# Vacuum sheet lifter on a pillar jib

**Who needs it and why**
- Builders of flat-bed laser cutters sell it with their machines. Their customers now load steel sheet with two people or a forklift; one operator should do it.
- The product is a floor-mounted pillar jib crane with a vacuum suction lifter.

**Load and reach**
- Rated load 300 kg, lift travel 1000 mm.
- Sheets from 2000 x 1000 to 3000 x 1500 mm, bowed by up to 20 mm.
- Full load at 3.4 m from the pivot; swing of at least 200°.
- Picks from a stack 150 mm above the floor, sets down on a table 900 mm high.

**Handling**
- Steady push of 100 N at most; the load stays where it is left.
- Guided with both hands from outside the largest sheet's edge.
- Raises the rated load through the full travel in 12 s.

**Site**
- Height up to 3.7 m, floor footprint up to 550 x 550 mm, mass up to 550 kg.
- Concrete floor, indoors, 5 to 40 °C, oil film and cutting dust.
- Shop air 0.6 to 0.8 MPa, 500 l/min, through a 12 mm hose. No electrical supply at the station.
- 80 sheets a shift, no greasing.

**Safety**
- EN 13155. When the low-vacuum warning sounds, the grip still holds twice the rated load.
- If the air fails, load and sheet hold for 5 minutes.
- Letting go of the control stops the lift. A hanging sheet can't be released.

**Business**
- 200 a year; factory cost up to €2,800.
- The maker is a general machinery firm with cutting, forming, machining, welding and painting in house, and suppliers for castings, forgings, mouldings, extrusions, springs, plating and catalogue parts.

---

## What the load does to a long arm

A 3000 x 1500 x 8 mm steel sheet weighs 283 kg, so the 300 kg rating is real use. With about 77 kg of lifter, the trolley carries 3.7 kN. Its end stops let it run from 424 to 3794 mm from the pivot.

- Pivot: 3.7 kN x 3.79 m = 14 kN m, plus about 2 kN m from the jib.
- Column: the pivot stands 210 mm in front of its axis, which brings the total to about 17 kN m.
- Anchors: with the jib straight ahead, a row of three on a 380 mm square takes 17 / (0.38 x 3) = 15 kN each. With the jib over a corner, the farthest stud takes 17 x 0.269 / 0.217 = 21 kN.

The column is a 200 x 200 x 8 tube. The hanging load leans its head by 14.8 kN m x 2760 mm / (210,000 x 36 x 10⁶ mm⁴) = 0.5%. A 150 x 8 tube would lean about 2.5 times as far, and the trolley would run downhill.

## Choices weighed

| Question | Option | Result |
|---|---|---|
| Lift | Electric chain hoist | No supply at the station |
| | 80 mm air cylinder | 4536 mm² x 0.65 MPa = 2.9 kN, too weak |
| | **100 mm air cylinder** | 7363 mm² x 0.65 MPa = 4.8 kN; the load takes 77% |
| Jib | Box beam and track alone | Bends to a 1.4% slope at the tip |
| | 200 x 100 x 6 box | Stiff enough, fewer welds, about 16 kg heavier |
| | **120 x 80 x 6 box under a light truss** | Stiff and lighter to swing |
| Slew | Slewing ring on the column | Gives 360°, which nobody asks for; needs a flange faced after welding |
| | **Shaft in two plain bearings** | 220°, no boring after welding |
| Vacuum | Electric pump | No supply |
| | **Air ejector** | Runs on the same hose |

The cylinder stands upright with its rod up, and the barrel travels with the load. Air on the rod side lifts, so the rod is only pulled and can't buckle. A regulator locked at 0.65 MPa limits the pull to 488 kg, or 494 kg with the rod's weight; hook and track are rated for 500 kg. As 0.01 MPa more adds 7.5 kg, the regulator's spread has to be worked out, or both rated higher.

## A trolley that stays put

The track is a bought enclosed profile, 65 x 60 x 3.6, which keeps most dust off the running faces. The box beam above it is 80 mm wide and leaves a 7.5 mm shoulder on each side for stitch welds.

The jib is set up by 0.35°, or 0.6%. Under the rated load I estimate a 1% tilt with the trolley at the tip and 0.2% at the root. That leaves 0.4% either way: 0.004 x 3700 = 15 N. A spring plunger with an acetal pin drags on the track's ceiling with about 18 N and, while dry, should hold it. Without the truss, beam bending alone would leave about 30 N.

Four 34 mm steel wheels on 6001 bearings, to be ordered sealed, carry 0.93 kN each, and two small bearings guide the trolley in the slot.

## A pivot that needs no boring after welding

The bearing centres are 463 mm apart, so each takes 16 / 0.463 = 35 kN sideways; the lower one also carries the weight, about 5 kN. GE 50 spherical plain bearings see 35,000 / (66 x 28) = 19 N/mm². They align themselves and need no grease. Shelf and cap plate are bored first, then welded on a dummy shaft. The 50 mm C45 shaft bends with 35 kN x 19.5 mm at the cap plate, 56 N/mm². Two rubber buffers on each side end the swing.

## Gripping a bowed, oily sheet

Eight 200 mm nitrile cups hang on four cross arms. With an effective diameter of 178 mm they hold 8 x 0.0249 m² x 60 kPa = 12 kN. At the alarm's -45 kPa they hold 9 kN, three times the load. Six cups would give 2.3 times; I take eight because the effective diameter is an estimate.

Each cup floats 25 mm on a spring and tilts 10° on a ball. Arms and cups slide on knob-clamped sleeves, so one spreader suits all the sheets.

The 70 x 70 x 4 main beam is also the vacuum reservoir, about 7 litres, which saves a tank. At the saddle it bends with 0.74 kN x (0.87 + 0.54) m = 1.04 kN m, about 50 N/mm² from the sheet.

## When the air or the operator lets go

- The lift lever springs to its middle, and a load-holding valve on the rod-side port shuts.
- A non-return valve keeps the reservoir's vacuum; the cup valve stays as it was set.
- Raising works only with -55 kPa in the reservoir.
- Release works only below 0.05 MPa on the rod side. The empty lifter needs 0.10, so the sheet must lie and the lifter sink into its cup springs. At 0.11, a hanging sheet of less than 7 kg could be let go.
- A button lowers the load without supply. It has its own line from the rod-side port; on the release interlock's line it would bleed away the pressure that the interlock reads, and a hanging sheet could be released.

## Making 200 a year

| Pieces | Material | Process and what it asks |
|---|---|---|
| Base plate, gussets, ribs | S235 | Laser; flat outlines, corners cut clear of welds |
| Shelf, cap plate | S355, 20 mm | Laser, then bored |
| Column, root post, box beam | S355 tube | Sawn; one plain cut at each end |
| Chords, struts, main beam, arms | S235 tube | Sawn; plates carry the chords' shallow ends |
| Saddle, console | S355 sheet | Laser, bent; inner radii 15 and 3 mm |
| Pivot shaft, axles, wheels, yoke, thrust ring | C45 | Turned, some milled; the ring's running face ground |
| Stems; ball sockets; cup plates | 11SMnPb30; brass; aluminium | Turned |
| Hose carriers | Acetal | Milled; 600 a year don't repay a mould |
| Cup pads, cup rests | Nitrile | Moulded; 1600 of each a year do |

Cylinder, track, hook, bearings, buffers, valves, ejector, gauges and fittings are bought. The cost aim decides this: stock tube, flat plate and catalogue air parts, with moulds only for rubber.

## Hoses, assembly and service

A 12 mm hose climbs the column and hangs in loops from three carriers in the track. The loops give 4.2 m where full reach takes 3.6 m. Clips fix each loop's length, so the hose tows its carrier. The carriers pass under the inner stop and its buffer with 3.4 mm to spare.

Column and jib are welded and painted; the jib slides between the head plates and the shaft drops in. Carriers, inner stop, trolley and outer stop enter from the tip, then the tip plate is bolted on. The trolley comes out the same way. The lifter is built on its saddle, its rod is screwed into the eye nut that hangs in the hook, and the hoses follow.

## Check against the brief

- **300 kg, 1000 mm travel:** travel met. The load is met by calculation for cylinder (77%), column (17 kN m / 360 cm³ = 47 N/mm², yield 355), pivot shaft (56, yield about 300) and main beam (50, yield 235). Jib, trolley and the welds' fatigue have to be worked out; then an overload test must prove the whole.
- **Reach, swing:** met, 3.79 m and 220°.
- **Sheet sizes:** met; for 2000 x 1000 the outer arms and all cups slide inward. A sheet must cover all eight cups, as they have no valves of their own.
- **20 mm bow:** met, 25 mm float.
- **Stack and table:** met. The lowered cup lips reach 79 to 99 mm above the floor; a raised sheet clears the table by about 150 mm.
- **100 N push:** missed close to the column, where the lever is short and I estimate up to 140 N. For slewing at full reach I estimate 25 to 65 N, to be tested. The inner stop must move outward to where a push test shows 100 N; small sheets then stay further from the column.
- **Stays where left:** to be tested, also with oil in the track. Slewing has friction but no brake; if the jib drifts, it needs one, and a drifting trolley needs a stiffer plunger.
- **Two-handed guiding:** met; the bar's centre lies 92 mm beyond the sheet's edge. The console sinks with the load, so the bar is only about 0.4 m up at a low stack; the buyer has yet to say whether that will do.
- **12 s raise:** missed on 0.6 MPa, about 14 s. About 10 s from 0.7 MPa upward, to be tested. The air path from regulator to rod cap must pass 14 / 12 = 1.17 times as much at the same pressure drop, and more to make up for the damper named below, through larger valves and hose still to be sized; they cost more.
- **Height, footprint:** met, 3322 mm and 480 x 480 mm.
- **Mass:** met on an estimate of 460 kg.
- **Concrete floor:** not shown. The studs go 250 mm in, so the buyer has to give the slab's thickness and strength.
- **Site air, no electricity:** no electrical supply is needed, as the alarm has its own battery. Besides the raising speed above, 500 l/min is missed when the ejector runs during a raise: 7.36 l x 6 x 60 / 10 = 265 l/min, plus about 400 through its 2.5 mm nozzle. It needs a smaller one.
- **Oil, dust, temperature, 80 sheets a shift:** no greasing points at the pivot, wheels or hook; life to be tested. An open ball bearing above the hook might need grease, so a steel ring turns there on a PTFE-lined washer, 18 x 32 mm (3700 N / 550 mm² = 7 N/mm²); the lifter turns a little harder for it.
- **Twice the load at the warning:** met by calculation, three times. EN 13155 conformity to be tested.
- **5 minutes without air:** to be tested for leaks.
- **Stop on letting go, no release in the air:** provided by the circuit, also while the lowering button is pressed; to be tested. The release setting is half of what the empty lifter needs, so the operator has to let the lifter sink into its cup springs first. Missed for a sheet that peels off in the air: it still lets the lifter jump. A hydraulic damper beside the cylinder must brake the jump, but not the way down, where it would carry part of the lifter and bring the pressure near the release setting. Its force and fixing have to be worked out, and its weight and drag slow the raise.
- **€2,800:** not costed; that must be done before release. Bought track, stock tube, hand movement and a single air supply serve it.

One more point is open: the cylinder has no stop tube, so sheets should be picked near their middle. How far off is allowed must be worked out, or a stop tube fitted.

Four changes aren't in the model that follows yet: the inner stop's new place, the larger air path, the smaller ejector nozzle and the damper. I won't release it until the jump is braked.

design.py (build123d, millimetres) builds the pieces and their assembly, and ends with product, the parts list, where each made piece names the folder of its shop programs. Its other words: bodies: what moves as one, the first standing still; joins: how the copies of a body hold; joints: a tree, each at 0 in the pose drawn; stops: copies that meet at the end of a range; couples: gears, screws, belts and cables; springs: their two ends; cables: drawn only; order: each copy with the way it comes from, and how far; show: about six seconds of the product at work; stands: false if it is held, hung or bolted down; mounted: what a wall, door or bench holds; carries: the load of its use; yearly: how many are made in a year; spec: the ratings, loads, sizes and flows of such a product; drives: what moves each axis; tools: tool points with their payload. Part 1 of 3:

FILE: design.py
"""Pillar jib sheet lifter: hand-pushed slew and travel, air lift of 1000 mm, eight sprung vacuum cups, 300 kg."""

from math import asin, cos, degrees, pi, radians, sin, sqrt, tan

from build123d import *


# ---- Pose
SLEW = 214.5  # the jib's direction from +x
TROLLEY_X = 2710  # from the pivot
SWIVEL = 19  # the main beam's direction from +x

# ---- Column
HEIGHT = 3300
PLATE_T = 20  # base, shelf and cap plate
RIB_T = 10  # gussets and cheeks
BASE_W = 480
ANCHOR_PITCH, ANCHOR_HOLE, ANCHOR_OUT = 190, 24, 50  # eight M20 studs
COLUMN_W, COLUMN_WALL, COLUMN_R = 200, 8, 20  # EN 10219 tube
COLUMN_L = HEIGHT - 2 * PLATE_T
GUSSET_W, GUSSET_H, GUSSET_TOE, GUSSET_NOSE, GUSSET_OFF = 130, 380, 30, 6, 72
GUSSET_HOLE, GUSSET_HOLE_AT = 32, (52, 82)
WELD_RELIEF = 12  # a rib's corner clears the weld under it
HEAD_REACH = 290  # front edge of shelf and cap plate
PIVOT_Y = 210
SHELF_TOP = 2780
FIXTURE_D, FIXTURE_HOLES = 6.6, ((-55, 0), (55, 0))  # they hold the plates for boring
CHEEK_W, CHEEK_H, CHEEK_FRONT, CHEEK_OFF = 165, 150, 85, 75
VENT = 6  # lets the air out of a tube that is welded shut
COLUMN_VENT_Z = 60

# ---- Slew pivot
PLAIN_ID, PLAIN_BALL, PLAIN_OD, PLAIN_INNER_W, PLAIN_OUTER_W = 50, 66, 75, 35, 28  # ISO 12240 spherical plain bearing GE 50; it aligns itself, so nothing is bored after welding
SHAFT_D, PIVOT_HOLE = PLAIN_ID - 0.08, PLAIN_ID + 0.2
SHAFT_HEAD_D, SHAFT_HEAD_H, SHAFT_NOSE_D, SHAFT_NOSE_L = 58, 22, 42, 15  # the nose finds the bearings when the shaft is dropped in
SHAFT_L = HEIGHT - SHELF_TOP + PLATE_T + SHAFT_NOSE_L + 3
KEEPER_L, KEEPER_W, KEEPER_T, KEEPER_PITCH, KEEPER_HOLE = 100, 30, 8, 70, 11  # as DIN 15058; it keeps the shaft from turning and rising
KEEPER_OFF, KEEPER_SLOT = 18, KEEPER_T + 1
KEEPER_Y = KEEPER_OFF + KEEPER_W / 2
HOUSING_H, HOUSING_BORE, HOUSING_THROAT = 40, PLAIN_OD + 0.1, 68  # the play takes the weld's pull; retaining compound fills it
POST_GAP, POST_FLOAT = (PLAIN_INNER_W - PLAIN_OUTER_W) / 2, 2  # the lower inner ring stands on the shelf, the upper one floats
POST_W, POST_WALL = 100, 6
POST_FOOT, POST_TOP = SHELF_TOP + POST_GAP, HEIGHT - PLATE_T - POST_FLOAT - POST_GAP
POST_L = POST_TOP - POST_FOOT - 2 * HOUSING_H
SLEW_HALF = 110  # swing to each side of straight ahead
BUFFER_D, BUFFER_H, BUFFER_PLATE, BUFFER_M, BUFFER_STUD = 50, 30, 2.5, 10, 28
BUFFER_RADIUS, BUFFER_Z, BUFFER_OFF = 85, 2905, 28  # two on each side take the 50 J of a loaded swing
LUG_W, LUG_H, STUD_WAY = 50, 120, 16

# ---- Jib; x runs along the track from the pivot to the tip, z = 0 is the track's underside
JIB_L, TRACK_Z = 4000, SHELF_TOP + 5
CAMBER = 0.35  # the tip is set up by 0.6%; the rated load tilts the track down by 0.2% at the root and 1% at the tip
TRACK_W, TRACK_H, TRACK_T, SLOT, TRACK_X = 65, 60, 3.6, 18, 55  # one-piece enclosed crane track
RUN_Z, CEILING = TRACK_T, TRACK_H - TRACK_T  # the wheels run on the lips
BOX_W, BOX_H, BOX_WALL = 80, 120, 6
BOX_MID, BOX_TOP = TRACK_H + BOX_H / 2, TRACK_H + BOX_H
BOX_PLUG_X, BOX_PLUG_M = 530, 12
ROOT_RIB_L, ROOT_RIB_H, ROOT_RIB_BEVEL = 30, 40, 8
CHORD_W, CHORD_WALL = 40, 3
TOP_CHORD, BRACE = (3580, 4.1), (1790, 3.9)  # where each meets the box beam, and its slope to it
SHOE_T, SHOE_LAP, SHOE_RUN_OUT = 4, 180, 200  # a saw cuts no long scarf, so two side plates and a cover carry each chord on to its step
STRUT_X = (550, 1190, 2610)
TIP_T, TIP_LUG_W, TIP_LUG_H, TIP_LUG_L, TIP_BOLT_Y, TIP_TAP, TIP_DRILL = 8, 50, 20, 40, 13, 16, 22
TIP_LUG_Z = (BOX_TOP + TIP_LUG_H / 2, TRACK_H + BOX_WALL + TIP_LUG_H / 2)
STOP_X, STOP_Z = (240, JIB_L - 22), 34  # the bolts of the two end stops; the hose carriers pass under the inner one
STOP_L, STOP_W, STOP_H, STOP_BACK, STOP_HOLE, STOP_THREAD = 50, 54, 35, 13, 10.5, 24  # a block is screwed to one wall; its bolt also bears in the other
STOP_TAP, STOP_DRILL = 25.5, 28
BUMPER_D, BUMPER_H, BUMPER_PLATE, BUMPER_M, BUMPER_STUD = 40, 40, 2, 8, 23  # it takes the trolley's 11 J in 13 mm, with 1.7 kN
TRACK_CLIP = (170, 24)
LUG_LEAN = SLEW_HALF - 90
LUG_L = (PIVOT_Y - COLUMN_W / 2 - BUFFER_RADIUS * sin(radians(LUG_LEAN))) / cos(radians(LUG_LEAN)) - BOX_W / 2 - BUFFER_H
STUD_WAY_X = BUFFER_RADIUS / cos(radians(LUG_LEAN)) - (PIVOT_Y - (COLUMN_W - COLUMN_WALL) / 2) * tan(radians(LUG_LEAN))

# ---- Trolley and hose carriers, with the jib's heights
TROLLEY_T, TROLLEY_HALF, TROLLEY_TOP, TROLLEY_WAIST = 10, 100, 52, 73
TROLLEY_EYE_D, TROLLEY_EYE_Z, TROLLEY_CHIN, TROLLEY_HIP = 16, -16, (32, -28), (64, -18)
TROLLEY_PAD_W, TROLLEY_PAD_T = 36, 6
TOW_CLIP = (-58, -9)
WHEEL_D, WHEEL_W, WHEEL_X, WHEEL_LIP, WHEEL_THROAT, WHEEL_PRESS = 34, 12, 55, 1.5, 25, 0.02  # N7
AXLE_Z = RUN_Z + WHEEL_D / 2 - 0.04  # as loaded
B6001, B625 = (12, 17.1, 28, 8), (5, 8.5, 16, 5)  # bore, inner ring, outside, width
AXLE_D, AXLE_PRESS, AXLE_SHOULDER, AXLE_HALF = 15, 0.04, 12, 23
SHAFT_CLIP, BORE_CLIP = (11.5, 1.1, 1), (29.4, 1.3, 1.2)  # DIN 471 12 and DIN 472 28: groove, its width, ring
ROLLER_X, ROLLER_TAP, ROLLER_DRILL = 88, 12, 16
NOSE_Z = RUN_Z + 1.5
DRAG_W, DRAG_H, DRAG_RELIEF = 25, 28, (17, 12)  # the boss of the drag plunger, and room for the tap under it
PLUNGER_M, PLUNGER_L, PLUNGER_PIN, PLUNGER_OUT = 16, 32, 7.5, 2.5  # half pushed in, its pin presses the track's ceiling with 70 N and drags with 18 N
HANGER_Z, PIN_BORE, HANGER_BORE, HANGER_D, HANGER_L = -45, 12.2, 13, 24, 40  # the M12 bolt lies loose in the hanger, as in a shackle
CARRIER_X, CARRIER_PARK = (885, 1750, 2575), (185, 235, 289)
CARRIER_L, CARRIER_W, CARRIER_R, CARRIER_HEAD, CARRIER_NECK, CARRIER_FOOT = 40, 36, 4, 7, 16, -2  # it slides on the lips, and its hose clip hangs under the slot
CARRIER_TOP = RUN_Z + CARRIER_HEAD

# ---- Spreader; x runs along the main beam, the console is toward +y
BEAM_W, BEAM_WALL, BEAM_L, BEAM_Z = 70, 4, 1970, 1302
BULKHEAD_T, BULKHEAD_PLAY, BULKHEAD_TAP, BULKHEAD_DRILL = 12, 0.4, 7.5, 9  # they shut the beam as the vacuum reservoir, flush with its ends
BULKHEAD_W = BEAM_W - 2 * BEAM_WALL - BULKHEAD_PLAY
PLUG_PRESS = 0.04  # the ribs of an end plug bite into each wall
SLEEVE_WALL, SLEEVE_L, SLEEVE_PLAY, SLEEVE_HOLE = 4, 50, 1, 9
BEAM_SLEEVE = BEAM_W + 2 * (SLEEVE_WALL + SLEEVE_PLAY)
END_PLATE_T, END_SCREW_Y = 4, 18  # an end plate is as wide as the sleeves, so that no arm can slide off
ARM_W, ARM_WALL, ARM_L, ARM_X = 50, 3, 1170, (-960, -627, 627, 960)
ARM_STOP_Y = ARM_L / 2 - 19  # a screw's head keeps each cup sleeve on its arm
ARM_Z = BEAM_Z - SLEEVE_PLAY - (BEAM_SLEEVE + ARM_W) / 2
CUP_SLEEVE = ARM_W + 2 * (SLEEVE_WALL + SLEEVE_PLAY)
WELD_NUT_H, KNOB_D, KNOB_H, KNOB_STUD = 6.5, 35, 21, 16
SADDLE_L, SADDLE_W, SADDLE_H, SADDLE_T, SADDLE_R, SADDLE_SLEEVE_X = 330, 170, 87, 8, 15, 132
SADDLE_CORNER, SADDLE_WINDOW, SADDLE_HOLE, SADDLE_HOLE_AT = (45, 37), (110, 37), 12, (95, 63)
SADDLE_SCREW_HOLE, SADDLE_SILL = 11, 60  # the window begins at the sill
SADDLE_Z = BEAM_Z + SLEEVE_PLAY + BEAM_SLEEVE / 2
G18, G14, G38, G12 = (9.73, 0.907, 8.8), (13.16, 1.337, 11.8), (16.66, 1.337, 15.25), (20.96, 1.814, 19)  # ISO 228: major, pitch, drill
M5, FINE = (5, 0.8, 4.2), 1.5
BEAM_TAPS = ((0, G14), (-55, G14), (70, G14), (-88, M5))  # in the beam's back: vacuum valve, filter's hose, alarm, pilot of the lift interlock

# ---- Cups; z = 0 is the middle of the ball
CUP_Y, CUP_Z, FLOAT, TILT = 535, 1137, 25, 10
GUIDE_D, GUIDE_L, GUIDE_BORE, GUIDE_UP = 25, 66, 12.2, 63
GUIDE_X = SLEEVE_PLAY - (CUP_SLEEVE + GUIDE_D) / 2
BALL_D, NECK_D, STEM_D, STEM_COLLAR_D, STEM_COLLAR = 22, 15, 12, 18.6, (14, 16)
STEM_THREAD = (GUIDE_UP + GUIDE_L - 5, GUIDE_UP + GUIDE_L + 15)  # M12
SPRING_WIRE, SPRING_COILS, SPRING_FREE = 1.6, 7, 55
SPRING_L = GUIDE_UP - STEM_COLLAR[1]
SOCKET_M, SOCKET_AF, SOCKET_MOUTH, SOCKET_PLAY, SOCKET_TOP, SOCKET_FOOT = 30, 32, 19, 0.1, 10.5, -8  # M30 x 1.5
HUB_D, HUB_GROOVE, HUB_TOP, CUP_PLATE_D, CUP_PLATE_FOOT, CUP_PORT_R, CUP_PORT_TAP = 87, 82, 2, 118, -15, 31, 10
PAD_D, PAD_TOP_D, PAD_H, PAD_T, PAD_LIP, PAD_HEEL = 200, 128, 42, 5, 2, 8
PAD_BORE, PAD_SQUEEZE = 81, 0.8  # drawn free: it is stretched into the hub's groove and squeezed under its rim
REST_D, REST_WALL, REST_H, REST_NOTCH, REST_NOTCHES = 116, 10, 19, (6, 4), 6

BORE, STROKE, BARREL_WALL, PISTON_H, CYLINDER_PLAY = 100, 1000, 3.5, 50, 0.1
CAP_W, CAP_R, CAP_H, BOSS_D, BOSS_H, PILOT_H = 112, 10, 44, 55, 25, 4
TIE_PITCH, TIE_D, TIE_IN = 89, 10, 26  # the tie rods share their M10 threads with the mounting screws
PORT_Z, PORT_TAP, PORT_WAY, CHAMBER_D, CHAMBER_L = 22, 15, 10, 40, 28
ROD_D, ROD_OUT, ROD_M, ROD_THREAD, ROD_FLATS, ROD_FLAT_H, ROD_NUT_H = 25, 51, 20, 40, 22, 12, 10  # M20 x 1.5
BARREL_L = PISTON_H + STROKE
TIE_L = BARREL_L + 2 * TIE_IN
ROD_L = BARREL_L + CAP_H + ROD_OUT  # from the piston's underside to the rod's shoulder
END_CAP_Z = SADDLE_Z + SADDLE_T + CAP_H
ROD_CAP_Z = END_CAP_Z + BARREL_L
ADAPTER_AF, ADAPTER_L, ADAPTER_STUB, ADAPTER_RELIEF, ADAPTER_NECK, ADAPTER_BEVEL, ADAPTER_WAY = 27, 24, 12, 3, 18, 1.2, 8  # it taps the load's pressure behind the load-holding valve
ADAPTER_TAP, ADAPTER_DRILL, SENSE_Z, SENSE_TAP, SENSE_DRILL, SENSE_D = 9.5, 12, 7, 5.5, 7, 1.5  # the load sinks through the small hole at 35 mm/s at most
HOSE_TAB_W, HOSE_TAB_T, HOSE_TAB_REACH, HOSE_TAB_DROP, HOSE_TAB_CLIP = 24, 3, 19.5, 32, -20  # holds the supply hose to the rod cap

# ---- Eye, hook and swivel, from the rod upward
EYE_R, EYE_BAR, EYE_COLLAR, EYE_THREAD, EYE_RISE = 28, 16, 40, 16, 35  # DIN 582 M20
EYE_Z = END_CAP_Z + ROD_L + ROD_THREAD - EYE_THREAD
HOOK_NUT_H, HOOK_BAR, HOOK_BOWL, HOOK_DROP = 15, 16, 23, 58
HOOK_Z = EYE_Z + EYE_RISE + EYE_R + HOOK_BOWL - (HOOK_BAR + EYE_BAR) / 2  # middle of the bowl
YOKE_D, YOKE_FOOT_D, YOKE_GAP, YOKE_BORE, YOKE_FLATS, YOKE_FLAT_H = 60, 32, 41, 17.3, 54, 28
YOKE_CONE, YOKE_SEAT, YOKE_FLOOR, YOKE_PIN, YOKE_H, YOKE_BEVEL = 22, 22, 28, 67, 81, 4
YOKE_Z = HOOK_Z + HOOK_DROP
PIN_Z = YOKE_Z + YOKE_PIN
THRUST_ID, THRUST_OD, THRUST_H, THRUST_ROOM = 17, 32, 9, 33  # a steel ring turns on a PTFE-lined washer, which needs no grease
DRY_ID, DRY_T = 18, 1.5  # the washer
THRUST_PRESS = 0.012  # k6
HOOK_NUT_Z = YOKE_Z + YOKE_SEAT + THRUST_H
SWAY = 10

# ---- Console and air units
CONSOLE_W, CONSOLE_T, CONSOLE_R, CONSOLE_LEAN = 320, 3, 3, 30
CONSOLE_Y, CONSOLE_Z, CONSOLE_BACK, CONSOLE_TOP, CONSOLE_FACE, CONSOLE_LIP = 600, 1408, 56, 28, 120, 43
VALVE_X, VALVE_Y, VALVE_NECK, VALVE_H, VALVE_PORTS, VALVE_SOCKET = 97, 75, 22, 26, 22, 42
LEVER_PIVOT, LEVER_L, LEVER_SWING = 4, 36, 15
GAUGE_X, GAUGE_Y = 26, 65
BUTTON_Y, BUTTON_NECK, BUTTON_H = 98, 12, 20  # lowers the load when the air has failed
CONSOLE_HOLES = [(s * x, y, d) for s in (-1, 1) for x, y, d in ((VALVE_X, VALVE_Y, VALVE_NECK + 0.5), (GAUGE_X, GAUGE_Y, 10))] + [(0, BUTTON_Y, BUTTON_NECK + 0.5)]
HANDLE_D, HANDLE_WALL, HANDLE_R, HANDLE_X, HANDLE_REACH, HANDLE_DOWN = 25, 2, 50, 140, 110, 24  # its bar lies 90 beyond the edge of a 1500 sheet
BOOM_Z, BOOM_L = CONSOLE_Z - 28, CONSOLE_Y - SADDLE_W / 2
BOOM_UNDER, BOOM_WALL = BOOM_Z - CHORD_W / 2, 4
BOOM_PORT_Y, BREATHER_Y = 460, 150  # the lower cap breathes through the boom
FILTER_Y, EJECTOR_Y, MANIFOLD_Y, UNIT_H, UNIT_SCREW = 225, 370, 500, 26, 8  # under the boom
LIFT_LOCK_Y, RAISE_Y, RELEASE_LOCK_Y = 300, 430, 400  # on the boom's sides
REG_Y, REG_Z, REG_NECK, REG_PORT = 150, 1325, 42, (38, -30)
BRACKET_W, BRACKET_H, BRACKET_T, BRACKET_SCREW = 76, 60, 4, (26, 45)
CLIP_Z, CLIP_X, CLIP_OFF, CLIP_W, CLIP_T, CLIP_LINER, CLIP_LEGS = (1715, 2440), 10, 13.5, 12, 0.8, 1.5, 1.8  # rubber-lined P-clips
MAIN_HOSE, HOSE, PILOT_HOSE = 12, 8, 4
SUPPLY_MPA, MOST_MPA = 0.65, 0.8  # the regulator's locked setting, and the most that the shop's air has
CLIP_RISE = MAIN_HOSE / 2 + CLIP_LINER + CLIP_T

UP = (Align.CENTER, Align.CENTER, Align.MIN)


# ---- Features that many pieces share
def disc(d, z0, z1, mode=Mode.ADD):
    """A round about z from z0 to z1."""
    with Locations((0, 0, min(z0, z1))):
        Cylinder(d / 2, abs(z1 - z0), align=UP, mode=mode)


def bore(d, z0, z1):
    disc(d, z0, z1, Mode.SUBTRACT)


def groove(root, outside, z0, z1):
    revolve(half_section((root / 2, z0), (outside / 2 + 1, z0), (outside / 2 + 1, z1), (root / 2, z1)), Axis.Z, mode=Mode.SUBTRACT)


def facing(at, way, x=None):
    """A place whose z points along way."""
    return Plane(origin=at, z_dir=way, x_dir=x).location


def drilled(at, into, d, depth):
    """A hole that ends in the drill's point."""
    with Locations(facing(at, into)):
        bore(d, 0, depth)
        with Locations((0, 0, depth)):
            Cone(d / 2, 0, 0.3 * d, align=UP, mode=Mode.SUBTRACT)


def tapped(at, into, d, core, thread, depth):
    drilled(at, into, core, depth)
    with Locations(facing(at, into)):
        bore(d, 0, thread)


def through(at, into, d, depth):
    with Locations(facing(at, into)):
        bore(d, 0, depth)


def half_section(*points):
    """Corners as (radius, z), to be revolved about z."""
    with BuildSketch(Plane.XZ) as section:
        Polygon(*points, align=None)
    return section.sketch


def hexagon(flats, z0, z1):
    with BuildSketch(Plane.XY.offset(z0)) as section:
        RegularPolygon(flats / 2, 6, major_radius=False)
    extrude(section.sketch, z1 - z0)


def block(w, h, r, z0, z1, mode=Mode.ADD):
    with BuildSketch(Plane.XY.offset(z0)) as section:
        RectangleRounded(w, h, r)
    extrude(section.sketch, z1 - z0, mode=mode)


def tube(w, h, wall, z0, z1, r=None):
    """A cold-formed hollow section along z, with corners of twice its wall."""
    r = r or 2 * wall
    block(w, h, r, z0, z1)
    block(w - 2 * wall, h - 2 * wall, r - wall, z0, z1, Mode.SUBTRACT)


def mitre(z, angle, keep):
    """A saw cut through the axis at z, which rises with x by angle."""
    split(bisect_by=Plane((0, 0, z), z_dir=(-sin(radians(angle)), 0, cos(radians(angle)))), keep=keep)


def rims(part, radius, *heights):
    """The circular edges of that radius at those heights."""
    return [e for e in part.edges().filter_by(GeomType.CIRCLE) if abs(e.radius - radius) < 0.005 and any(abs(e.arc_center.Z - z) < 0.005 for z in heights)]


# ---- Column
ANCHORS = [(i * ANCHOR_PITCH, j * ANCHOR_PITCH) for i in (-1, 0, 1) for j in (-1, 0, 1) if i or j]
BRACKET_SCREWS = [(s * BRACKET_SCREW[0], REG_Z + BRACKET_SCREW[1]) for s in (-1, 1)]
CLIP_SCREWS = [(CLIP_X - CLIP_OFF, z) for z in CLIP_Z]
KEEPER_SCREWS = [(s * KEEPER_PITCH / 2, KEEPER_Y) for s in (-1, 1)]
STUD_WAYS = [(i * STUD_WAY_X, BUFFER_Z + j * BUFFER_OFF) for i in (-1, 1) for j in (-1, 1)]  # under the stop lugs


def make_base_plate():
    with BuildPart() as plate:
        with BuildSketch():
            RectangleRounded(BASE_W, BASE_W, 5)
            with Locations(*ANCHORS):
                Circle(ANCHOR_HOLE / 2, mode=Mode.SUBTRACT)
        extrude(amount=PLATE_T)
    return plate.part


def make_column():
    with BuildPart() as column:
        tube(COLUMN_W, COLUMN_W, COLUMN_WALL, 0, COLUMN_L, COLUMN_R)
        for d, holes in ((6, BRACKET_SCREWS), (5, CLIP_SCREWS), (STUD_WAY, STUD_WAYS)):
            for x, z in holes:
                through((x, -COLUMN_W / 2, z - PLATE_T), (0, 1, 0), d, COLUMN_WALL)
        through((0, COLUMN_W / 2, COLUMN_VENT_Z), (0, -1, 0), VENT, COLUMN_WALL)
    return column.part


def make_gusset():
    with BuildPart() as gusset:
        with BuildSketch():
            Polygon((WELD_RELIEF, 0), (GUSSET_W, 0), (GUSSET_W, GUSSET_TOE), (GUSSET_NOSE, GUSSET_H), (0, GUSSET_H), (0, WELD_RELIEF), align=None)
            with Locations(GUSSET_HOLE_AT):
                Circle(GUSSET_HOLE / 2, mode=Mode.SUBTRACT)
        extrude(amount=RIB_T)
    return gusset.part


def head_plate(back):
    """A plate of the column's head, about the pivot; it ends at back, seen from the column's axis."""
    with BuildPart() as plate:
        with BuildSketch() as outline:
            with Locations((0, PIVOT_Y - HEAD_REACH)):
                Rectangle(COLUMN_W, HEAD_REACH + back, align=(Align.CENTER, Align.MIN))
            fillet(outline.vertices(), 5)
            Circle(PIVOT_HOLE / 2, mode=Mode.SUBTRACT)
            with Locations(*FIXTURE_HOLES):
                Circle(FIXTURE_D / 2, mode=Mode.SUBTRACT)
        extrude(amount=PLATE_T)
        chamfer(rims(plate, PIVOT_HOLE / 2, PLATE_T), 1)
    return plate.part


def make_cap_plate():
    with BuildPart() as plate:
        add(head_plate(COLUMN_W / 2))
        with Locations(*KEEPER_SCREWS):
            bore(10, 0, PLATE_T)
    return plate.part


def make_shelf():
    return head_plate(-COLUMN_W / 2)


def make_shelf_cheek():
    with BuildPart() as cheek:
        with BuildSketch():
            Polygon((0, -CHEEK_H), (GUSSET_NOSE, -CHEEK_H), (CHEEK_W, -CHEEK_FRONT), (CHEEK_W, 0), (WELD_RELIEF, 0), (0, -WELD_RELIEF), align=None)
        extrude(amount=RIB_T)
    return cheek.part


def make_stop_lug():
    with BuildPart() as lug:  # turns its buffers square to the jib
        with Locations((0, 0, -LUG_L - LUG_W)):
            Box(LUG_W, LUG_H, LUG_L + LUG_W, align=UP)
        mitre(-LUG_L, LUG_LEAN, Keep.TOP)
        with Locations((0, -BUFFER_OFF), (0, BUFFER_OFF)):
            bore(BUFFER_M, -LUG_L - LUG_W, 0)
    return lug.part


def make_pivot_shaft():
    with BuildPart() as shaft:
        disc(SHAFT_HEAD_D, 0, SHAFT_HEAD_H)
        disc(SHAFT_D, SHAFT_NOSE_L - SHAFT_L, 0)
        with Locations((0, 0, -SHAFT_L)):
            Cone(SHAFT_NOSE_D / 2, SHAFT_D / 2, SHAFT_NOSE_L, align=UP)
        chamfer(rims(shaft, SHAFT_HEAD_D / 2, SHAFT_HEAD_H), 1.5)
        with Locations((0, KEEPER_Y, KEEPER_T / 2)):
            Box(KEEPER_L, KEEPER_W, KEEPER_SLOT, mode=Mode.SUBTRACT)
    return shaft.part


def make_keeper():
    with BuildPart() as keeper:
        with BuildSketch():
            RectangleRounded(KEEPER_L, KEEPER_W, 3)
            with GridLocations(KEEPER_PITCH, 0, 2, 1):
                Circle(KEEPER_HOLE / 2, mode=Mode.SUBTRACT)
        extrude(amount=KEEPER_T)
    return keeper.part


def make_regulator_bracket():
    with BuildPart() as bracket:
        with BuildSketch(Plane.YZ) as section:
            back, front = REG_Y - COLUMN_W / 2, -BRACKET_W / 2
            Polygon((front, 0), (back, 0), (back, BRACKET_H), (back - BRACKET_T, BRACKET_H), (back - BRACKET_T, BRACKET_T), (front, BRACKET_T), align=None)
            for corner, r in (((back, 0), 2 * BRACKET_T), ((back - BRACKET_T, BRACKET_T), BRACKET_T)):
                fillet(section.vertices().sort_by_distance(corner)[0], r)
        extrude(amount=BRACKET_W / 2, both=True)
        bore(REG_NECK + 0.5, 0, BRACKET_T)
        for x, z in BRACKET_SCREWS:
            through((x, back, z - REG_Z), (0, -1, 0), 6.6, BRACKET_T)
    return bracket.part


# ---- Jib
def make_bearing_housing():
    with BuildPart() as housing:
        block(POST_W, POST_W, 2 * POST_WALL, 0, HOUSING_H)
        bore(HOUSING_THROAT, 0, HOUSING_H)
        bore(HOUSING_BORE, 0, PLAIN_OUTER_W)
        chamfer(rims(housing, HOUSING_BORE / 2, 0), 1)
    return housing.part


def make_root_post():
    with BuildPart() as post:
        tube(POST_W, POST_W, POST_WALL, 0, POST_L)
    return post.part


def post_face(z):
    """Where the upright root post meets the cambered jib at the height z."""
    return POST_W / 2 / cos(radians(CAMBER)) + z * tan(radians(CAMBER))


BOX_X = post_face(BOX_MID)
BOX_L = JIB_L - BOX_X
BOX_PLUG = (0, BOX_W / 2, BOX_PLUG_X - BOX_X)


def make_box_beam():
    with BuildPart() as beam:
        tube(BOX_H, BOX_W, BOX_WALL, -BOX_WALL, BOX_L)
        mitre(0, CAMBER, Keep.TOP)
        through(BOX_PLUG, (0, -1, 0), BOX_PLUG_M, BOX_WALL)
    return beam.part


def make_root_rib():
    lean, bevel = tan(radians(CAMBER)), ROOT_RIB_BEVEL
    with BuildPart() as rib:
        with BuildSketch():
            Polygon((bevel, 0), (ROOT_RIB_L, 0), (ROOT_RIB_L, ROOT_RIB_H - bevel), (ROOT_RIB_L - bevel, ROOT_RIB_H), (ROOT_RIB_H * lean, ROOT_RIB_H), (bevel * lean, bevel), align=None)
        extrude(amount=RIB_T)
    return rib.part


def chord_length(chord):
    end, slope = chord[0], radians(chord[1])
    return (end - post_face(BOX_TOP + CHORD_W / 2 * cos(slope))) / (cos(slope) + sin(slope) * tan(radians(CAMBER)))


def chord_face(chord, x, upper=False):
    """Height of a chord's lower or upper face at x."""
    end, slope = chord[0], radians(chord[1])
    return BOX_TOP + (end - CHORD_W / 2 * sin(slope) - x) * tan(slope) + upper * CHORD_W / cos(slope)


def strut_between(x, below, above):
    """Place, foot height, length and the two mitres of a strut between two chords; below is None on the box beam."""
    foot = chord_face(below, x, True) if below else BOX_TOP
    return x, foot, chord_face(above, x) - foot, -below[1] if below else 0, -above[1]


STRUTS = {
    "Inner lower strut": strut_between(STRUT_X[0], None, BRACE),
    "Inner upper strut": strut_between(STRUT_X[0], BRACE, TOP_CHORD),
    "Middle lower strut": strut_between(STRUT_X[1], None, BRACE),
    "Middle upper strut": strut_between(STRUT_X[1], BRACE, TOP_CHORD),
    "Outer strut": strut_between(STRUT_X[2], None, TOP_CHORD),
}


def truss_tube(length, start, end):
    with BuildPart() as member:
        tube(CHORD_W, CHORD_W, CHORD_WALL, -CHORD_W, length + CHORD_W)
        mitre(0, start, Keep.TOP)
        mitre(length, end, Keep.BOTTOM)
    return member.part


def make_top_chord():
    return truss_tube(chord_length(TOP_CHORD), 0, TOP_CHORD[1] - CAMBER)


def make_brace():
    return truss_tube(chord_length(BRACE), 0, BRACE[1] - CAMBER)


def make_chord_shoe():
    """Its upper edge follows the chord's."""
    with BuildPart() as shoe:
        with BuildSketch():
            Polygon((-SHOE_LAP, 0), (SHOE_RUN_OUT, 0), *[(x, chord_face(TOP_CHORD, TOP_CHORD[0] + x, True) - BOX_TOP) for x in (SHOE_RUN_OUT, -SHOE_LAP)], align=None)
        extrude(amount=SHOE_T)
    return shoe.part


def make_shoe_cover():
    with BuildPart() as cover:
        Box(SHOE_RUN_OUT, CHORD_W, SHOE_T, align=(Align.MIN, Align.CENTER, Align.MIN))
    return cover.part


def make_inner_lower_strut():
    return truss_tube(*STRUTS["Inner lower strut"][2:])


def make_inner_upper_strut():
    return truss_tube(*STRUTS["Inner upper strut"][2:])


def make_middle_lower_strut():
    return truss_tube(*STRUTS["Middle lower strut"][2:])


def make_middle_upper_strut():
    return truss_tube(*STRUTS["Middle upper strut"][2:])


def make_outer_strut():
    return truss_tube(*STRUTS["Outer strut"][2:])


def make_tip_lug():
    with BuildPart() as lug:
        with Locations((0, 0, -TIP_LUG_L)):
            Box(TIP_LUG_W, TIP_LUG_H, TIP_LUG_L, align=UP)
        for side in (-1, 1):
            tapped((side * TIP_BOLT_Y, 0, 0), (0, 0, -1), 8, 6.8, TIP_TAP, TIP_DRILL)
    return lug.part


TIP_BOLTS = [(side * TIP_BOLT_Y, z) for z in TIP_LUG_Z for side in (-1, 1)]


def make_tip_plate():
    with BuildPart() as plate:
        with BuildSketch():
            RectangleRounded(BOX_W, BOX_TOP + TIP_LUG_H + 4, 6, align=(Align.CENTER, Align.MIN))
            with Locations(*TIP_BOLTS):
                Circle(4.5, mode=Mode.SUBTRACT)
        extrude(amount=TIP_T)
    return plate.part


def make_stop_block():
    """Its buffer points along z; its bolt comes from +y."""
    with BuildPart() as stop:
        Box(STOP_H, STOP_W, STOP_L)
        tapped((0, 0, STOP_L / 2), (0, 0, -1), BUMPER_M, 6.8, STOP_TAP, STOP_DRILL)
        through((0, STOP_W / 2, -STOP_BACK), (0, -1, 0), 10, STOP_W)
        through((0, -STOP_W / 2, -STOP_BACK), (0, 1, 0), STOP_HOLE, STOP_W - STOP_THREAD)
    return stop.part


# ---- Trolley, carriers and swivel
def make_trolley_plate():
    """Its origin lies between the axles."""
    seat, (relief_w, relief_h) = TROLLEY_TOP - DRAG_H, DRAG_RELIEF
    side = [(HANGER_L / 2 - 2, HANGER_Z + HANGER_D / 2), (HANGER_L / 2 - 2, TROLLEY_CHIN[1]), TROLLEY_CHIN, TROLLEY_HIP, (TROLLEY_WAIST, -2), (TROLLEY_WAIST, NOSE_Z), (TROLLEY_HALF, NOSE_Z), (TROLLEY_HALF, TROLLEY_TOP)]
    side += [(DRAG_W / 2, TROLLEY_TOP), (DRAG_W / 2, seat), (relief_w / 2, seat), (relief_w / 2, seat - relief_h)]
    with BuildPart() as plate:
        with BuildSketch():
            Polygon(*[(x, z - AXLE_Z) for x, z in side], *[(-x, z - AXLE_Z) for x, z in side[::-1]], align=None)
            with Locations((-WHEEL_X, 0), (WHEEL_X, 0)):
                Circle(AXLE_D / 2, mode=Mode.SUBTRACT)
            with Locations((0, TROLLEY_EYE_Z - AXLE_Z)):
                Circle(TROLLEY_EYE_D / 2, mode=Mode.SUBTRACT)
            with Locations((TOW_CLIP[0], TOW_CLIP[1] - AXLE_Z)):
                Circle(5 / 2, mode=Mode.SUBTRACT)
        extrude(amount=TROLLEY_T)
        for x in (-ROLLER_X, ROLLER_X):
            tapped((x, NOSE_Z - AXLE_Z, TROLLEY_T / 2), (0, 1, 0), 5, 4.2, ROLLER_TAP, ROLLER_DRILL)
    return plate.part


def make_trolley_pad():
    with BuildPart() as pad:
        block(TROLLEY_PAD_W, TROLLEY_PAD_W, 4, 0, TROLLEY_PAD_T)
    return pad.part


def make_drag_boss():
    with BuildPart() as boss:
        Box(DRAG_W, DRAG_W, DRAG_H, align=UP)
        bore(PLUNGER_M, 0, DRAG_H)
    return boss.part


def make_hanger_bush():
    with BuildPart() as bush:
        disc(HANGER_D, 0, HANGER_L)
        bore(HANGER_BORE, 0, HANGER_L)
        chamfer(rims(bush, HANGER_D / 2, 0, HANGER_L), 1)
    return bush.part


def make_axle():
    seat = AXLE_SHOULDER + B6001[3]
    with BuildPart() as axle:
        disc(AXLE_D + AXLE_PRESS, -AXLE_SHOULDER, AXLE_SHOULDER)
        disc(B6001[0], -AXLE_HALF, AXLE_HALF)
        chamfer(rims(axle, B6001[0] / 2, -AXLE_HALF, AXLE_HALF) + rims(axle, (AXLE_D + AXLE_PRESS) / 2, -AXLE_SHOULDER, AXLE_SHOULDER), 0.5)
        for side in (-1, 1):
            groove(SHAFT_CLIP[0], B6001[0], side * seat, side * (seat + SHAFT_CLIP[1]))
    return axle.part


def make_wheel():
    seat = WHEEL_LIP + B6001[3]
    with BuildPart() as wheel:
        disc(WHEEL_D, 0, WHEEL_W)
        bore(WHEEL_THROAT, 0, WHEEL_W)
        bore(B6001[2] - WHEEL_PRESS, WHEEL_LIP, WHEEL_W)
        bore(BORE_CLIP[0], seat, seat + BORE_CLIP[1])
        chamfer(rims(wheel, WHEEL_D / 2, 0, WHEEL_W), 0.6)
        chamfer(rims(wheel, (B6001[2] - WHEEL_PRESS) / 2, WHEEL_W), 0.3)
    return wheel.part


def make_hose_carrier():
    with BuildPart() as carrier:
        block(CARRIER_L, CARRIER_W, CARRIER_R, RUN_Z, CARRIER_TOP)
        with Locations((0, 0, CARRIER_FOOT)):
            Box(CARRIER_L, CARRIER_NECK, RUN_Z - CARRIER_FOOT, align=UP)
        bore(5, CARRIER_FOOT, CARRIER_TOP)
    return carrier.part


def make_yoke():
    with BuildPart() as yoke:
        revolve(half_section((0, 0), (YOKE_FOOT_D / 2, 0), (YOKE_D / 2, YOKE_CONE), (YOKE_D / 2, YOKE_H - YOKE_BEVEL), (YOKE_D / 2 - YOKE_BEVEL, YOKE_H), (0, YOKE_H)), Axis.Z)
        with Locations((0, 0, YOKE_FLOOR)):
            Box(YOKE_GAP, YOKE_D, YOKE_H, align=UP, mode=Mode.SUBTRACT)
        with Locations(*[(s * (YOKE_FLATS + 10) / 2, 0, YOKE_H - YOKE_FLAT_H) for s in (-1, 1)]):
            Box(10, YOKE_D, YOKE_FLAT_H, align=UP, mode=Mode.SUBTRACT)
        bore(THRUST_ROOM, YOKE_SEAT, YOKE_FLOOR)
        bore(YOKE_BORE, 0, YOKE_SEAT)
        through((-YOKE_D / 2, 0, YOKE_PIN), (1, 0, 0), PIN_BORE, YOKE_D)
    return yoke.part


def make_thrust_ring():
    with BuildPart() as collar:  # it turns with the hook
        disc(THRUST_OD, 0, THRUST_H - DRY_T)
        bore(THRUST_ID, 0, THRUST_H - DRY_T)
        chamfer(rims(collar, THRUST_OD / 2, THRUST_H - DRY_T), 0.5)
    return collar.part


# ---- What is fitted to the lift cylinder
TIES = [(i * TIE_PITCH / 2, j * TIE_PITCH / 2) for i in (-1, 1) for j in (-1, 1)]
SENSE_PORTS = [(Vector(0, 0, SENSE_Z) + out * (ADAPTER_AF / 2), out) for out in (Vector(0, 1, 0), Vector(cos(radians(30)), sin(radians(30)), 0))]  # on two flats: for the release interlock and for the lowering button


def make_port_adapter():
    """G1/2 into the rod cap, G3/8 for the load-holding valve."""
    with BuildPart() as adapter:
        hexagon(ADAPTER_AF, 0, ADAPTER_L)
        disc(G12[0], -ADAPTER_STUB, -ADAPTER_RELIEF)
        disc(ADAPTER_NECK, -ADAPTER_RELIEF, 0)
        chamfer(rims(adapter, G12[0] / 2, -ADAPTER_STUB), ADAPTER_BEVEL)
        bore(ADAPTER_WAY, -ADAPTER_STUB, ADAPTER_L)
        tapped((0, 0, ADAPTER_L), (0, 0, -1), G38[0], G38[2], ADAPTER_TAP, ADAPTER_DRILL)
        for port, out in SENSE_PORTS:
            tapped(port, -out, M5[0], M5[2], SENSE_TAP, SENSE_DRILL)
            through(port, -out, SENSE_D, ADAPTER_AF / 2)
    return adapter.part


def make_hose_tab():
    """Its origin is its screw on the rod cap."""
    t, back, out = HOSE_TAB_T, -HOSE_TAB_W / 2, HOSE_TAB_REACH
    with BuildPart() as tab:
        with BuildSketch(Plane.YZ) as section:
            Polygon((back, 0), (out - t, 0), (out - t, -HOSE_TAB_DROP), (out, -HOSE_TAB_DROP), (out, t), (back, t), align=None)
            for corner, r in (((out, t), 2 * t), ((out - t, 0), t)):
                fillet(section.vertices().sort_by_distance(corner)[0], r)
        extrude(amount=HOSE_TAB_W / 2, both=True)
        bore(SADDLE_SCREW_HOLE, 0, t)
        through((0, out, HOSE_TAB_CLIP), (0, -1, 0), 5, t)
    return tab.part


# ---- Spreader
def make_saddle():
    half, (run, drop) = SADDLE_L / 2, SADDLE_CORNER
    with BuildPart() as saddle:
        with BuildSketch(Plane.YZ):
            RectangleRounded(SADDLE_W, 2 * SADDLE_H, SADDLE_R + SADDLE_T, align=(Align.CENTER, Align.MIN))
            with Locations((0, SADDLE_T)):
                RectangleRounded(SADDLE_W - 2 * SADDLE_T, 2 * SADDLE_H, SADDLE_R, align=(Align.CENTER, Align.MIN), mode=Mode.SUBTRACT)
        extrude(amount=half, both=True)
        with BuildSketch(Plane.XZ):
            Polygon((-half, 0), (half, 0), (half, SADDLE_H - drop), (half - run, SADDLE_H), (run - half, SADDLE_H), (-half, SADDLE_H - drop), align=None)
            with Locations(*[(s * SADDLE_HOLE_AT[0], SADDLE_HOLE_AT[1]) for s in (-1, 1)]):
                Circle(SADDLE_HOLE / 2, mode=Mode.SUBTRACT)
        extrude(amount=SADDLE_W, both=True, mode=Mode.INTERSECT)
        with Locations((0, -SADDLE_SILL, 0)):
            Box(SADDLE_WINDOW[0], SADDLE_W, SADDLE_WINDOW[1], align=(Align.CENTER, Align.MAX, Align.MIN), mode=Mode.SUBTRACT)
        with Locations(*TIES):
            bore(SADDLE_SCREW_HOLE, 0, SADDLE_T)
        bore(BOSS_D + 1, 0, SADDLE_T)  # the cylinder's pilot
    return saddle.part


def make_main_beam():
    with BuildPart() as beam:
        tube(BEAM_W, BEAM_W, BEAM_WALL, -BEAM_L / 2, BEAM_L / 2)
        for x, size in BEAM_TAPS:
            through((BEAM_W / 2, 0, x), (-1, 0, 0), size[0], BEAM_WALL)
    return beam.part


END_SCREWS = [(s * END_SCREW_Y, 0) for s in (-1, 1)]


def make_bulkhead():
    with BuildPart() as bulkhead:
        block(BULKHEAD_W, BULKHEAD_W, BEAM_WALL, 0, BULKHEAD_T)
        for x, y in END_SCREWS:
            tapped((x, y, BULKHEAD_T), (0, 0, -1), 6, 5, BULKHEAD_TAP, BULKHEAD_DRILL)
    return bulkhead.part


def make_end_plate():
    with BuildPart() as plate:
        block(BEAM_SLEEVE, BEAM_SLEEVE, 2 * SLEEVE_WALL, 0, END_PLATE_T)
        with Locations(*END_SCREWS):
            bore(6.6, 0, END_PLATE_T)
    return plate.part


def clamp_sleeve(w):
    with BuildPart() as sleeve:
        tube(w, w, SLEEVE_WALL, -SLEEVE_L / 2, SLEEVE_L / 2)
        through((w / 2, 0, 0), (-1, 0, 0), SLEEVE_HOLE, SLEEVE_WALL)
    return sleeve.part


def make_beam_sleeve():
    return clamp_sleeve(BEAM_SLEEVE)


def make_cup_sleeve():
    return clamp_sleeve(CUP_SLEEVE)


ARM_STOPS = [(0, -ARM_W / 2, s * ARM_STOP_Y) for s in (-1, 1)]


def make_cross_arm():
    with BuildPart() as arm:
        tube(ARM_W, ARM_W, ARM_WALL, -ARM_L / 2, ARM_L / 2)
        for hole in ARM_STOPS:
            through(hole, (0, 1, 0), 6, ARM_WALL)
    return arm.part


def make_stem_guide():
    with BuildPart() as guide:
        disc(GUIDE_D, 0, GUIDE_L)
        bore(GUIDE_BORE, 0, GUIDE_L)
        chamfer(rims(guide, GUIDE_D / 2, 0, GUIDE_L), 1)
    return guide.part


def make_stem():
    with BuildPart() as stem:
        Sphere(BALL_D / 2)
        disc(NECK_D, 0, GUIDE_UP - FLOAT)  # its upper end stops the float
        disc(STEM_COLLAR_D, *STEM_COLLAR)
        disc(STEM_D, 0, STEM_THREAD[1])
        chamfer(rims(stem, STEM_D / 2, STEM_THREAD[1]), 1.2)
    return stem.part


def make_cup_spring():
    with BuildPart() as spring:
        disc(STEM_COLLAR_D, 0, SPRING_L)
        bore(STEM_COLLAR_D - 2 * SPRING_WIRE, 0, SPRING_L)
    return spring.part


def make_ball_socket():
    with BuildPart() as socket:
        hexagon(SOCKET_AF, HUB_TOP, SOCKET_TOP)
        disc(SOCKET_M, SOCKET_FOOT, HUB_TOP)
        chamfer(rims(socket, SOCKET_M / 2, SOCKET_FOOT), 1)
        revolve(half_section((SOCKET_M / 2 - 1.1, HUB_TOP - 2.5), (SOCKET_M, HUB_TOP - 2.5), (SOCKET_M, HUB_TOP), (SOCKET_M / 2 - 1.1, HUB_TOP)), Axis.Z, mode=Mode.SUBTRACT)
        bore(BALL_D + SOCKET_PLAY, SOCKET_FOOT, 0)
        Sphere((BALL_D + SOCKET_PLAY) / 2, mode=Mode.SUBTRACT)
        bore(SOCKET_MOUTH, 0, SOCKET_TOP)
    return socket.part


SOCKET_FLOOR = -BALL_D / 2 - SOCKET_PLAY


def make_cup_plate():
    with BuildPart() as plate:
        disc(CUP_PLATE_D, CUP_PLATE_FOOT, -PAD_T)
        disc(HUB_GROOVE, -PAD_T, 0)
        disc(HUB_D, 0, HUB_TOP)  # the pad snaps in under this rim
        chamfer(rims(plate, HUB_D / 2, HUB_TOP) + rims(plate, CUP_PLATE_D / 2, CUP_PLATE_FOOT), 1)
        bore(SOCKET_M - FINE, SOCKET_FLOOR, HUB_TOP)
        bore(SOCKET_M, SOCKET_FOOT - 0.5, HUB_TOP)
        with Locations((CUP_PORT_R, 0)):
            bore(G14[2], CUP_PLATE_FOOT, HUB_TOP)
            bore(G14[0], HUB_TOP - CUP_PORT_TAP, HUB_TOP)
    return plate.part


PAD_OUTSIDE = [(PAD_BORE / 2, PAD_SQUEEZE), (PAD_TOP_D / 2, PAD_SQUEEZE), (PAD_D / 2, PAD_LIP - PAD_H), (PAD_D / 2, -PAD_H)]
PAD_INSIDE = [(PAD_D / 2 - 4, -PAD_H), (CUP_PLATE_D / 2 + PAD_HEEL, CUP_PLATE_FOOT), (CUP_PLATE_D / 2, CUP_PLATE_FOOT), (CUP_PLATE_D / 2, -PAD_T), (PAD_BORE / 2, -PAD_T)]


def make_cup_pad():
    with BuildPart() as pad:
        revolve(half_section(*PAD_OUTSIDE, *PAD_INSIDE), Axis.Z)
    return pad.part


def make_cup_rest():
    with BuildPart() as rest:  # vacuum draws the sheet against this ring under the plate; its notches let the air out of the skirt
        disc(REST_D, 0, REST_H)
        bore(REST_D - 2 * REST_WALL, 0, REST_H)
        with Locations((0, 0, REST_H - REST_NOTCH[1])), PolarLocations((REST_D - REST_WALL) / 2, REST_NOTCHES):
            Box(2 * REST_WALL, *REST_NOTCH, align=UP, mode=Mode.SUBTRACT)
    return rest.part


# ---- Console
def boom_hole(side, y, across=0):
    """A hole's mouth and direction; side is -1 for the left wall, 1 for the right and 0 for the underside."""
    return ((side * CHORD_W / 2, 0, y - SADDLE_W / 2), (-side, 0, 0)) if side else ((across, CHORD_W / 2, y - SADDLE_W / 2), (0, -1, 0))


BOOM_UNITS = ((0, FILTER_Y), (0, EJECTOR_Y), (-1, LIFT_LOCK_Y), (-1, RAISE_Y), (1, RELEASE_LOCK_Y))
UNIT_SCREWS = [boom_hole(side, y + s * 2 * UNIT_SCREW) for side, y in BOOM_UNITS for s in (-1, 1)] + [boom_hole(0, MANIFOLD_Y, s * UNIT_SCREW) for s in (-1, 1)]
BOOM_PORTS = [((0, -CHORD_W / 2, BOOM_PORT_Y - SADDLE_W / 2), (0, 1, 0)), boom_hole(1, BREATHER_Y)]


def make_boom():
    with BuildPart() as boom:
        tube(CHORD_W, CHORD_W, BOOM_WALL, 0, BOOM_L)
        for hole, into in UNIT_SCREWS:
            through(hole, into, 4, BOOM_WALL)
        for port, into in BOOM_PORTS:
            through(port, into, G14[0], BOOM_WALL)
    return boom.part


def console_corners(inset):
    """Back wall, top, sloping face and lip as (y, z) about the face's upper edge, inset from the outside."""
    lean = radians(CONSOLE_LEAN)
    level, down = Vector(cos(lean), sin(lean)), Vector(sin(lean), -cos(lean))
    back = level * (inset - CONSOLE_TOP)
    face_top, face_foot = Vector(inset * tan(lean / 2), -inset), Vector(CONSOLE_FACE - inset * tan(pi / 4 - lean / 2), -inset)
    lip = Vector(CONSOLE_FACE, 0) - level * inset + down * CONSOLE_LIP
    return [back + down * CONSOLE_BACK, back + down * inset, face_top, face_foot, lip]


HANDLE_SEAT = Pos(0, CONSOLE_FACE, 0) * Rot(CONSOLE_LEAN, 0, 0) * Pos(0, 0, -HANDLE_DOWN)  # on the lip


def make_console():
    with BuildPart() as console:
        with BuildSketch(Plane.YZ):
            with BuildLine():
                outside, inside = console_corners(0), console_corners(CONSOLE_T)
                FilletPolyline(*outside, radius=CONSOLE_R + CONSOLE_T)
                FilletPolyline(*inside, radius=CONSOLE_R)
                Line(outside[0], inside[0])
                Line(outside[-1], inside[-1])
            make_face()
        extrude(amount=CONSOLE_W / 2, both=True)
        for x, y, d in CONSOLE_HOLES:
            with Locations((x, y)):
                bore(d, -CONSOLE_T, 0)
        with Locations(HANDLE_SEAT):
            for x in (-HANDLE_X, HANDLE_X):
                through((x, 0, 0), (0, -1, 0), VENT, CONSOLE_T)
    return console.part


def make_console_cheek():
    lean, inside = radians(CONSOLE_LEAN), console_corners(CONSOLE_T)
    heel = inside[0] + Vector(sin(lean), -cos(lean)) * (CONSOLE_FACE * sin(lean) + CONSOLE_LIP - CONSOLE_BACK)
    with BuildPart() as cheek:
        with BuildSketch() as outline:
            Polygon(heel, *inside[:0:-1], align=None)
            fillet(outline.vertices(), CONSOLE_R + 1)
        extrude(amount=CONSOLE_T)
    return cheek.part


def make_handle():
    with BuildPart() as handle:
        with BuildLine() as path:
            FilletPolyline((-HANDLE_X, 0), (-HANDLE_X, HANDLE_REACH), (HANDLE_X, HANDLE_REACH), (HANDLE_X, 0), radius=HANDLE_R)
        with BuildSketch(Plane(origin=(-HANDLE_X, 0, 0), z_dir=(0, 1, 0))):
            Circle(HANDLE_D / 2)
            Circle(HANDLE_D / 2 - HANDLE_WALL, mode=Mode.SUBTRACT)
        sweep(path=path.line)
    return handle.part


# ---- Standard parts
def cap_screw(d, length):
    """ISO 4762."""
    head, key = {4: (7, 3), 5: (8.5, 4), 6: (10, 5), 10: (16, 8), 12: (18, 10)}[d]
    with BuildPart() as screw:
        disc(head, 0, d)
        disc(d, -length, 0)
        chamfer(rims(screw, head / 2, d), d / 11)
        chamfer(rims(screw, d / 2, -length), min(0.6, 0.12 * d))
        with BuildSketch(Plane.XY.offset(d)):
            RegularPolygon(key / 2, 6, major_radius=False)
        extrude(amount=-0.55 * d, mode=Mode.SUBTRACT)
    return screw.part


def crowned_hexagon(flats, height):
    corner, crown = flats / sqrt(3), 0.062 * flats
    hexagon(flats, 0, height)
    revolve(half_section((0, 0), (flats / 2, 0), (corner + 0.01, crown), (corner + 0.01, height - crown), (flats / 2, height), (0, height)), Axis.Z, mode=Mode.INTERSECT)


def hex_nut(d, flats, height):
    with BuildPart() as nut:
        crowned_hexagon(flats, height)
        bore(d, 0, height)
    return nut.part


def ring(inside, outside, height):
    with BuildPart() as part:
        disc(outside, 0, height)
        bore(inside, 0, height)
    return part.part


def hex_bolt(d, length):
    """ISO 4017."""
    with BuildPart() as bolt:
        crowned_hexagon(*{8: (13, 5.3), 10: (16, 6.4), 12: (18, 7.5)}[d])
        disc(d, -length, 0)
        chamfer(rims(bolt, d / 2, -length), 0.6)
    return bolt.part


def lock_nut(d, flats, height, crown):
    """ISO 7040."""
    with BuildPart() as nut:
        crowned_hexagon(flats, height)
        with Locations((0, 0, height)):
            Cone(0.47 * flats, 0.4 * flats, crown, align=UP)
        bore(d, 0, height + crown)
    return nut.part

def button_screw(d, length):
    """ISO 7380."""
    r, (head, high, key) = d / 2, {5: (9.5, 2.75, 3), 6: (10.5, 3.3, 4)}[d]
    with BuildPart() as screw:
        revolve(half_section((0, -length), (r - 0.6, -length), (r, 0.6 - length), (r, 0), (head / 2, 0), (head / 2, 0.15 * high), (0.45 * head, 0.4 * high), (0.2 * head, high), (0, high)), Axis.Z)
        with BuildSketch(Plane.XY.offset(high)):
            RegularPolygon(key / 2, 6, major_radius=False)
        extrude(amount=-0.6 * high, mode=Mode.SUBTRACT)
    return screw.part


def pin(d, length, bevel):
    with BuildPart() as part:
        disc(d, 0, length)
        chamfer(part.edges().filter_by(GeomType.CIRCLE), bevel)
    return part.part


def make_plain_inner_ring():
    with BuildPart() as inner:
        Sphere(PLAIN_BALL / 2)
        disc(PLAIN_OD, -PLAIN_INNER_W / 2, PLAIN_INNER_W / 2, Mode.INTERSECT)
        bore(PLAIN_ID, -PLAIN_INNER_W / 2, PLAIN_INNER_W / 2)
        chamfer(rims(inner, PLAIN_ID / 2, -PLAIN_INNER_W / 2, PLAIN_INNER_W / 2), 0.6)
    return inner.part


def make_plain_outer_ring():
    with BuildPart() as outer:
        disc(PLAIN_OD, -PLAIN_OUTER_W / 2, PLAIN_OUTER_W / 2)
        chamfer(outer.edges().filter_by(GeomType.CIRCLE), 1)
        Sphere(PLAIN_BALL / 2 + 0.03, mode=Mode.SUBTRACT)
    return outer.part


def make_track():
    with BuildPart() as track:
        with BuildSketch(Plane.YZ.offset(TRACK_X)):
            with Locations((0, TRACK_H / 2)):
                RectangleRounded(TRACK_W, TRACK_H, 2 * TRACK_T)
                RectangleRounded(TRACK_W - 2 * TRACK_T, TRACK_H - 2 * TRACK_T, TRACK_T, mode=Mode.SUBTRACT)
            Rectangle(SLOT, TRACK_H, mode=Mode.SUBTRACT)
        extrude(amount=JIB_L - TRACK_X)
        for x in STOP_X:
            through((x, TRACK_W / 2, STOP_Z), (0, -1, 0), STOP_HOLE, TRACK_W)
        through((TRACK_CLIP[0], TRACK_W / 2, TRACK_CLIP[1]), (0, -1, 0), 5, TRACK_T)
    return track.part


def make_plunger_body():
    """z = 0 is its nose, where a pronged key turns it."""
    with BuildPart() as body:
        disc(PLUNGER_M, -PLUNGER_L, 0)
        chamfer(body.edges().filter_by(GeomType.CIRCLE), 1.6)
        bore(PLUNGER_PIN + 0.1, -PLUNGER_L / 4, 0)
        Box(PLUNGER_M, 2, 3, mode=Mode.SUBTRACT)
    return body.part


def make_plunger_pin():
    with BuildPart() as tip:  # with its spring, which is left undrawn
        disc(PLUNGER_PIN, -PLUNGER_L / 4, PLUNGER_OUT)
        fillet(rims(tip, PLUNGER_PIN / 2, PLUNGER_OUT), 2)
    return tip.part


def buffer_rubber(d, height, plate):
    with BuildPart() as rubber:
        disc(d, plate, height)
        fillet(rims(rubber, d / 2, height), 2)
    return rubber.part


def buffer_foot(d, plate, thread, length):
    with BuildPart() as foot:
        disc(d, 0, plate)
        disc(thread, -length, 0)
        chamfer(rims(foot, thread / 2, -length), 1)
    return foot.part


def circlip(seat, free, thick, gap):
    """An open ring that bears on the diameter seat and reaches to the diameter free, with two plier lugs."""
    lug = free / 2 + (0.3 if free > seat else -0.3)
    lugs = [(s * (gap / 2 + 1.5), -sqrt(lug**2 - (gap / 2 + 1.5) ** 2)) for s in (-1, 1)]
    with BuildPart() as clip:
        with BuildSketch():
            Circle(max(seat, free) / 2)
            Circle(min(seat, free) / 2, mode=Mode.SUBTRACT)
            with Locations(*lugs):
                Circle(1.6)
                Circle(0.85, mode=Mode.SUBTRACT)
            Rectangle(gap, max(seat, free), align=(Align.CENTER, Align.MAX), mode=Mode.SUBTRACT)
        extrude(amount=thick)
    return clip.part


def make_hook():
    """A forged shank hook; its origin is the middle of the bowl, which opens toward +x."""
    neck, seat = HOOK_DROP - 7, HOOK_NUT_Z - HOOK_Z
    back = (-HOOK_BOWL * cos(radians(35)), HOOK_BOWL * sin(radians(35)))
    with BuildPart() as hook:
        with BuildLine(Plane.XZ) as spine:
            Spline((0, neck + 1), back, tangents=((0, -1), (-sin(radians(35)), -cos(radians(35)))))
            CenterArc((0, 0), HOOK_BOWL, 145, 205)
        with BuildSketch(Plane.XY.offset(neck + 1)):
            Circle(HOOK_BAR / 2)
        sweep(path=spine.line)
        with Locations(facing((HOOK_BOWL * cos(radians(10)), 0, -HOOK_BOWL * sin(radians(10))), (sin(radians(10)), 0, cos(radians(10))))):
            Cone(HOOK_BAR / 2 - 0.3, 4, 10, align=UP)
        disc(24, neck, HOOK_DROP - 1)
        disc(THRUST_ID + THRUST_PRESS, HOOK_DROP - 1, seat - 1)
        disc(16, seat - 1, seat + HOOK_NUT_H + 2)
        through((0, -10, seat + HOOK_NUT_H / 2), (0, 1, 0), 4, 20)
    return hook.part


def make_hook_nut():
    with BuildPart() as nut:
        crowned_hexagon(24, HOOK_NUT_H)
        bore(16, 0, HOOK_NUT_H)
        through((0, -12, HOOK_NUT_H / 2), (0, 1, 0), 4, 24)
    return nut.part


def make_hook_latch():
    """A spring clip round the hook's neck, whose tongue shuts the mouth."""
    top = HOOK_DROP - 7
    with BuildPart() as latch:
        disc(25.6, top, top + 6)
        with BuildSketch(Plane.XZ):
            Polygon((11, top + 1), (11.8, top + 1), (19.5, 7), (18.7, 7), align=None)
        extrude(amount=4, both=True)
        bore(24, top, top + 6)
        with Locations((-12, 0, top)):
            Box(8, 16, 6, align=UP, mode=Mode.SUBTRACT)
    return latch.part


def make_eye_nut():
    with BuildPart() as eye:
        with Locations(Location((0, 0, EYE_RISE), (0, 90, 0))):
            Torus(EYE_R, EYE_BAR / 2)
        Cone(EYE_COLLAR / 2, EYE_COLLAR / 2 - 3, EYE_THREAD, align=UP)
        split(bisect_by=Plane.XY)
        bore(ROD_M, 0, EYE_RISE - EYE_R + EYE_BAR)
    return eye.part


def cylinder_cap(boss):
    """Its port lies at -x, its cushion screw at +x."""
    with BuildPart() as cap:
        block(CAP_W, CAP_W, CAP_R, 0, CAP_H)
        disc(BOSS_D, CAP_H, CAP_H + boss)
        chamfer(rims(cap, BOSS_D / 2, CAP_H + boss), 1)
        bore(CHAMBER_D, 0, CHAMBER_L)
        with Locations(*TIES):
            bore(TIE_D, 0, CAP_H)
        through((-CAP_W / 2, 0, PORT_Z), (1, 0, 0), G12[0], PORT_TAP)
        through((-CAP_W / 2, 0, PORT_Z), (1, 0, 0), PORT_WAY, CAP_W / 2)
        through((CAP_W / 2, 0, PORT_Z), (-1, 0, 0), 8, 3)
    return cap.part


def make_rod_cap():
    with BuildPart() as cap:
        add(cylinder_cap(BOSS_H))
        bore(ROD_D + CYLINDER_PLAY, 0, CAP_H + BOSS_H)
    return cap.part
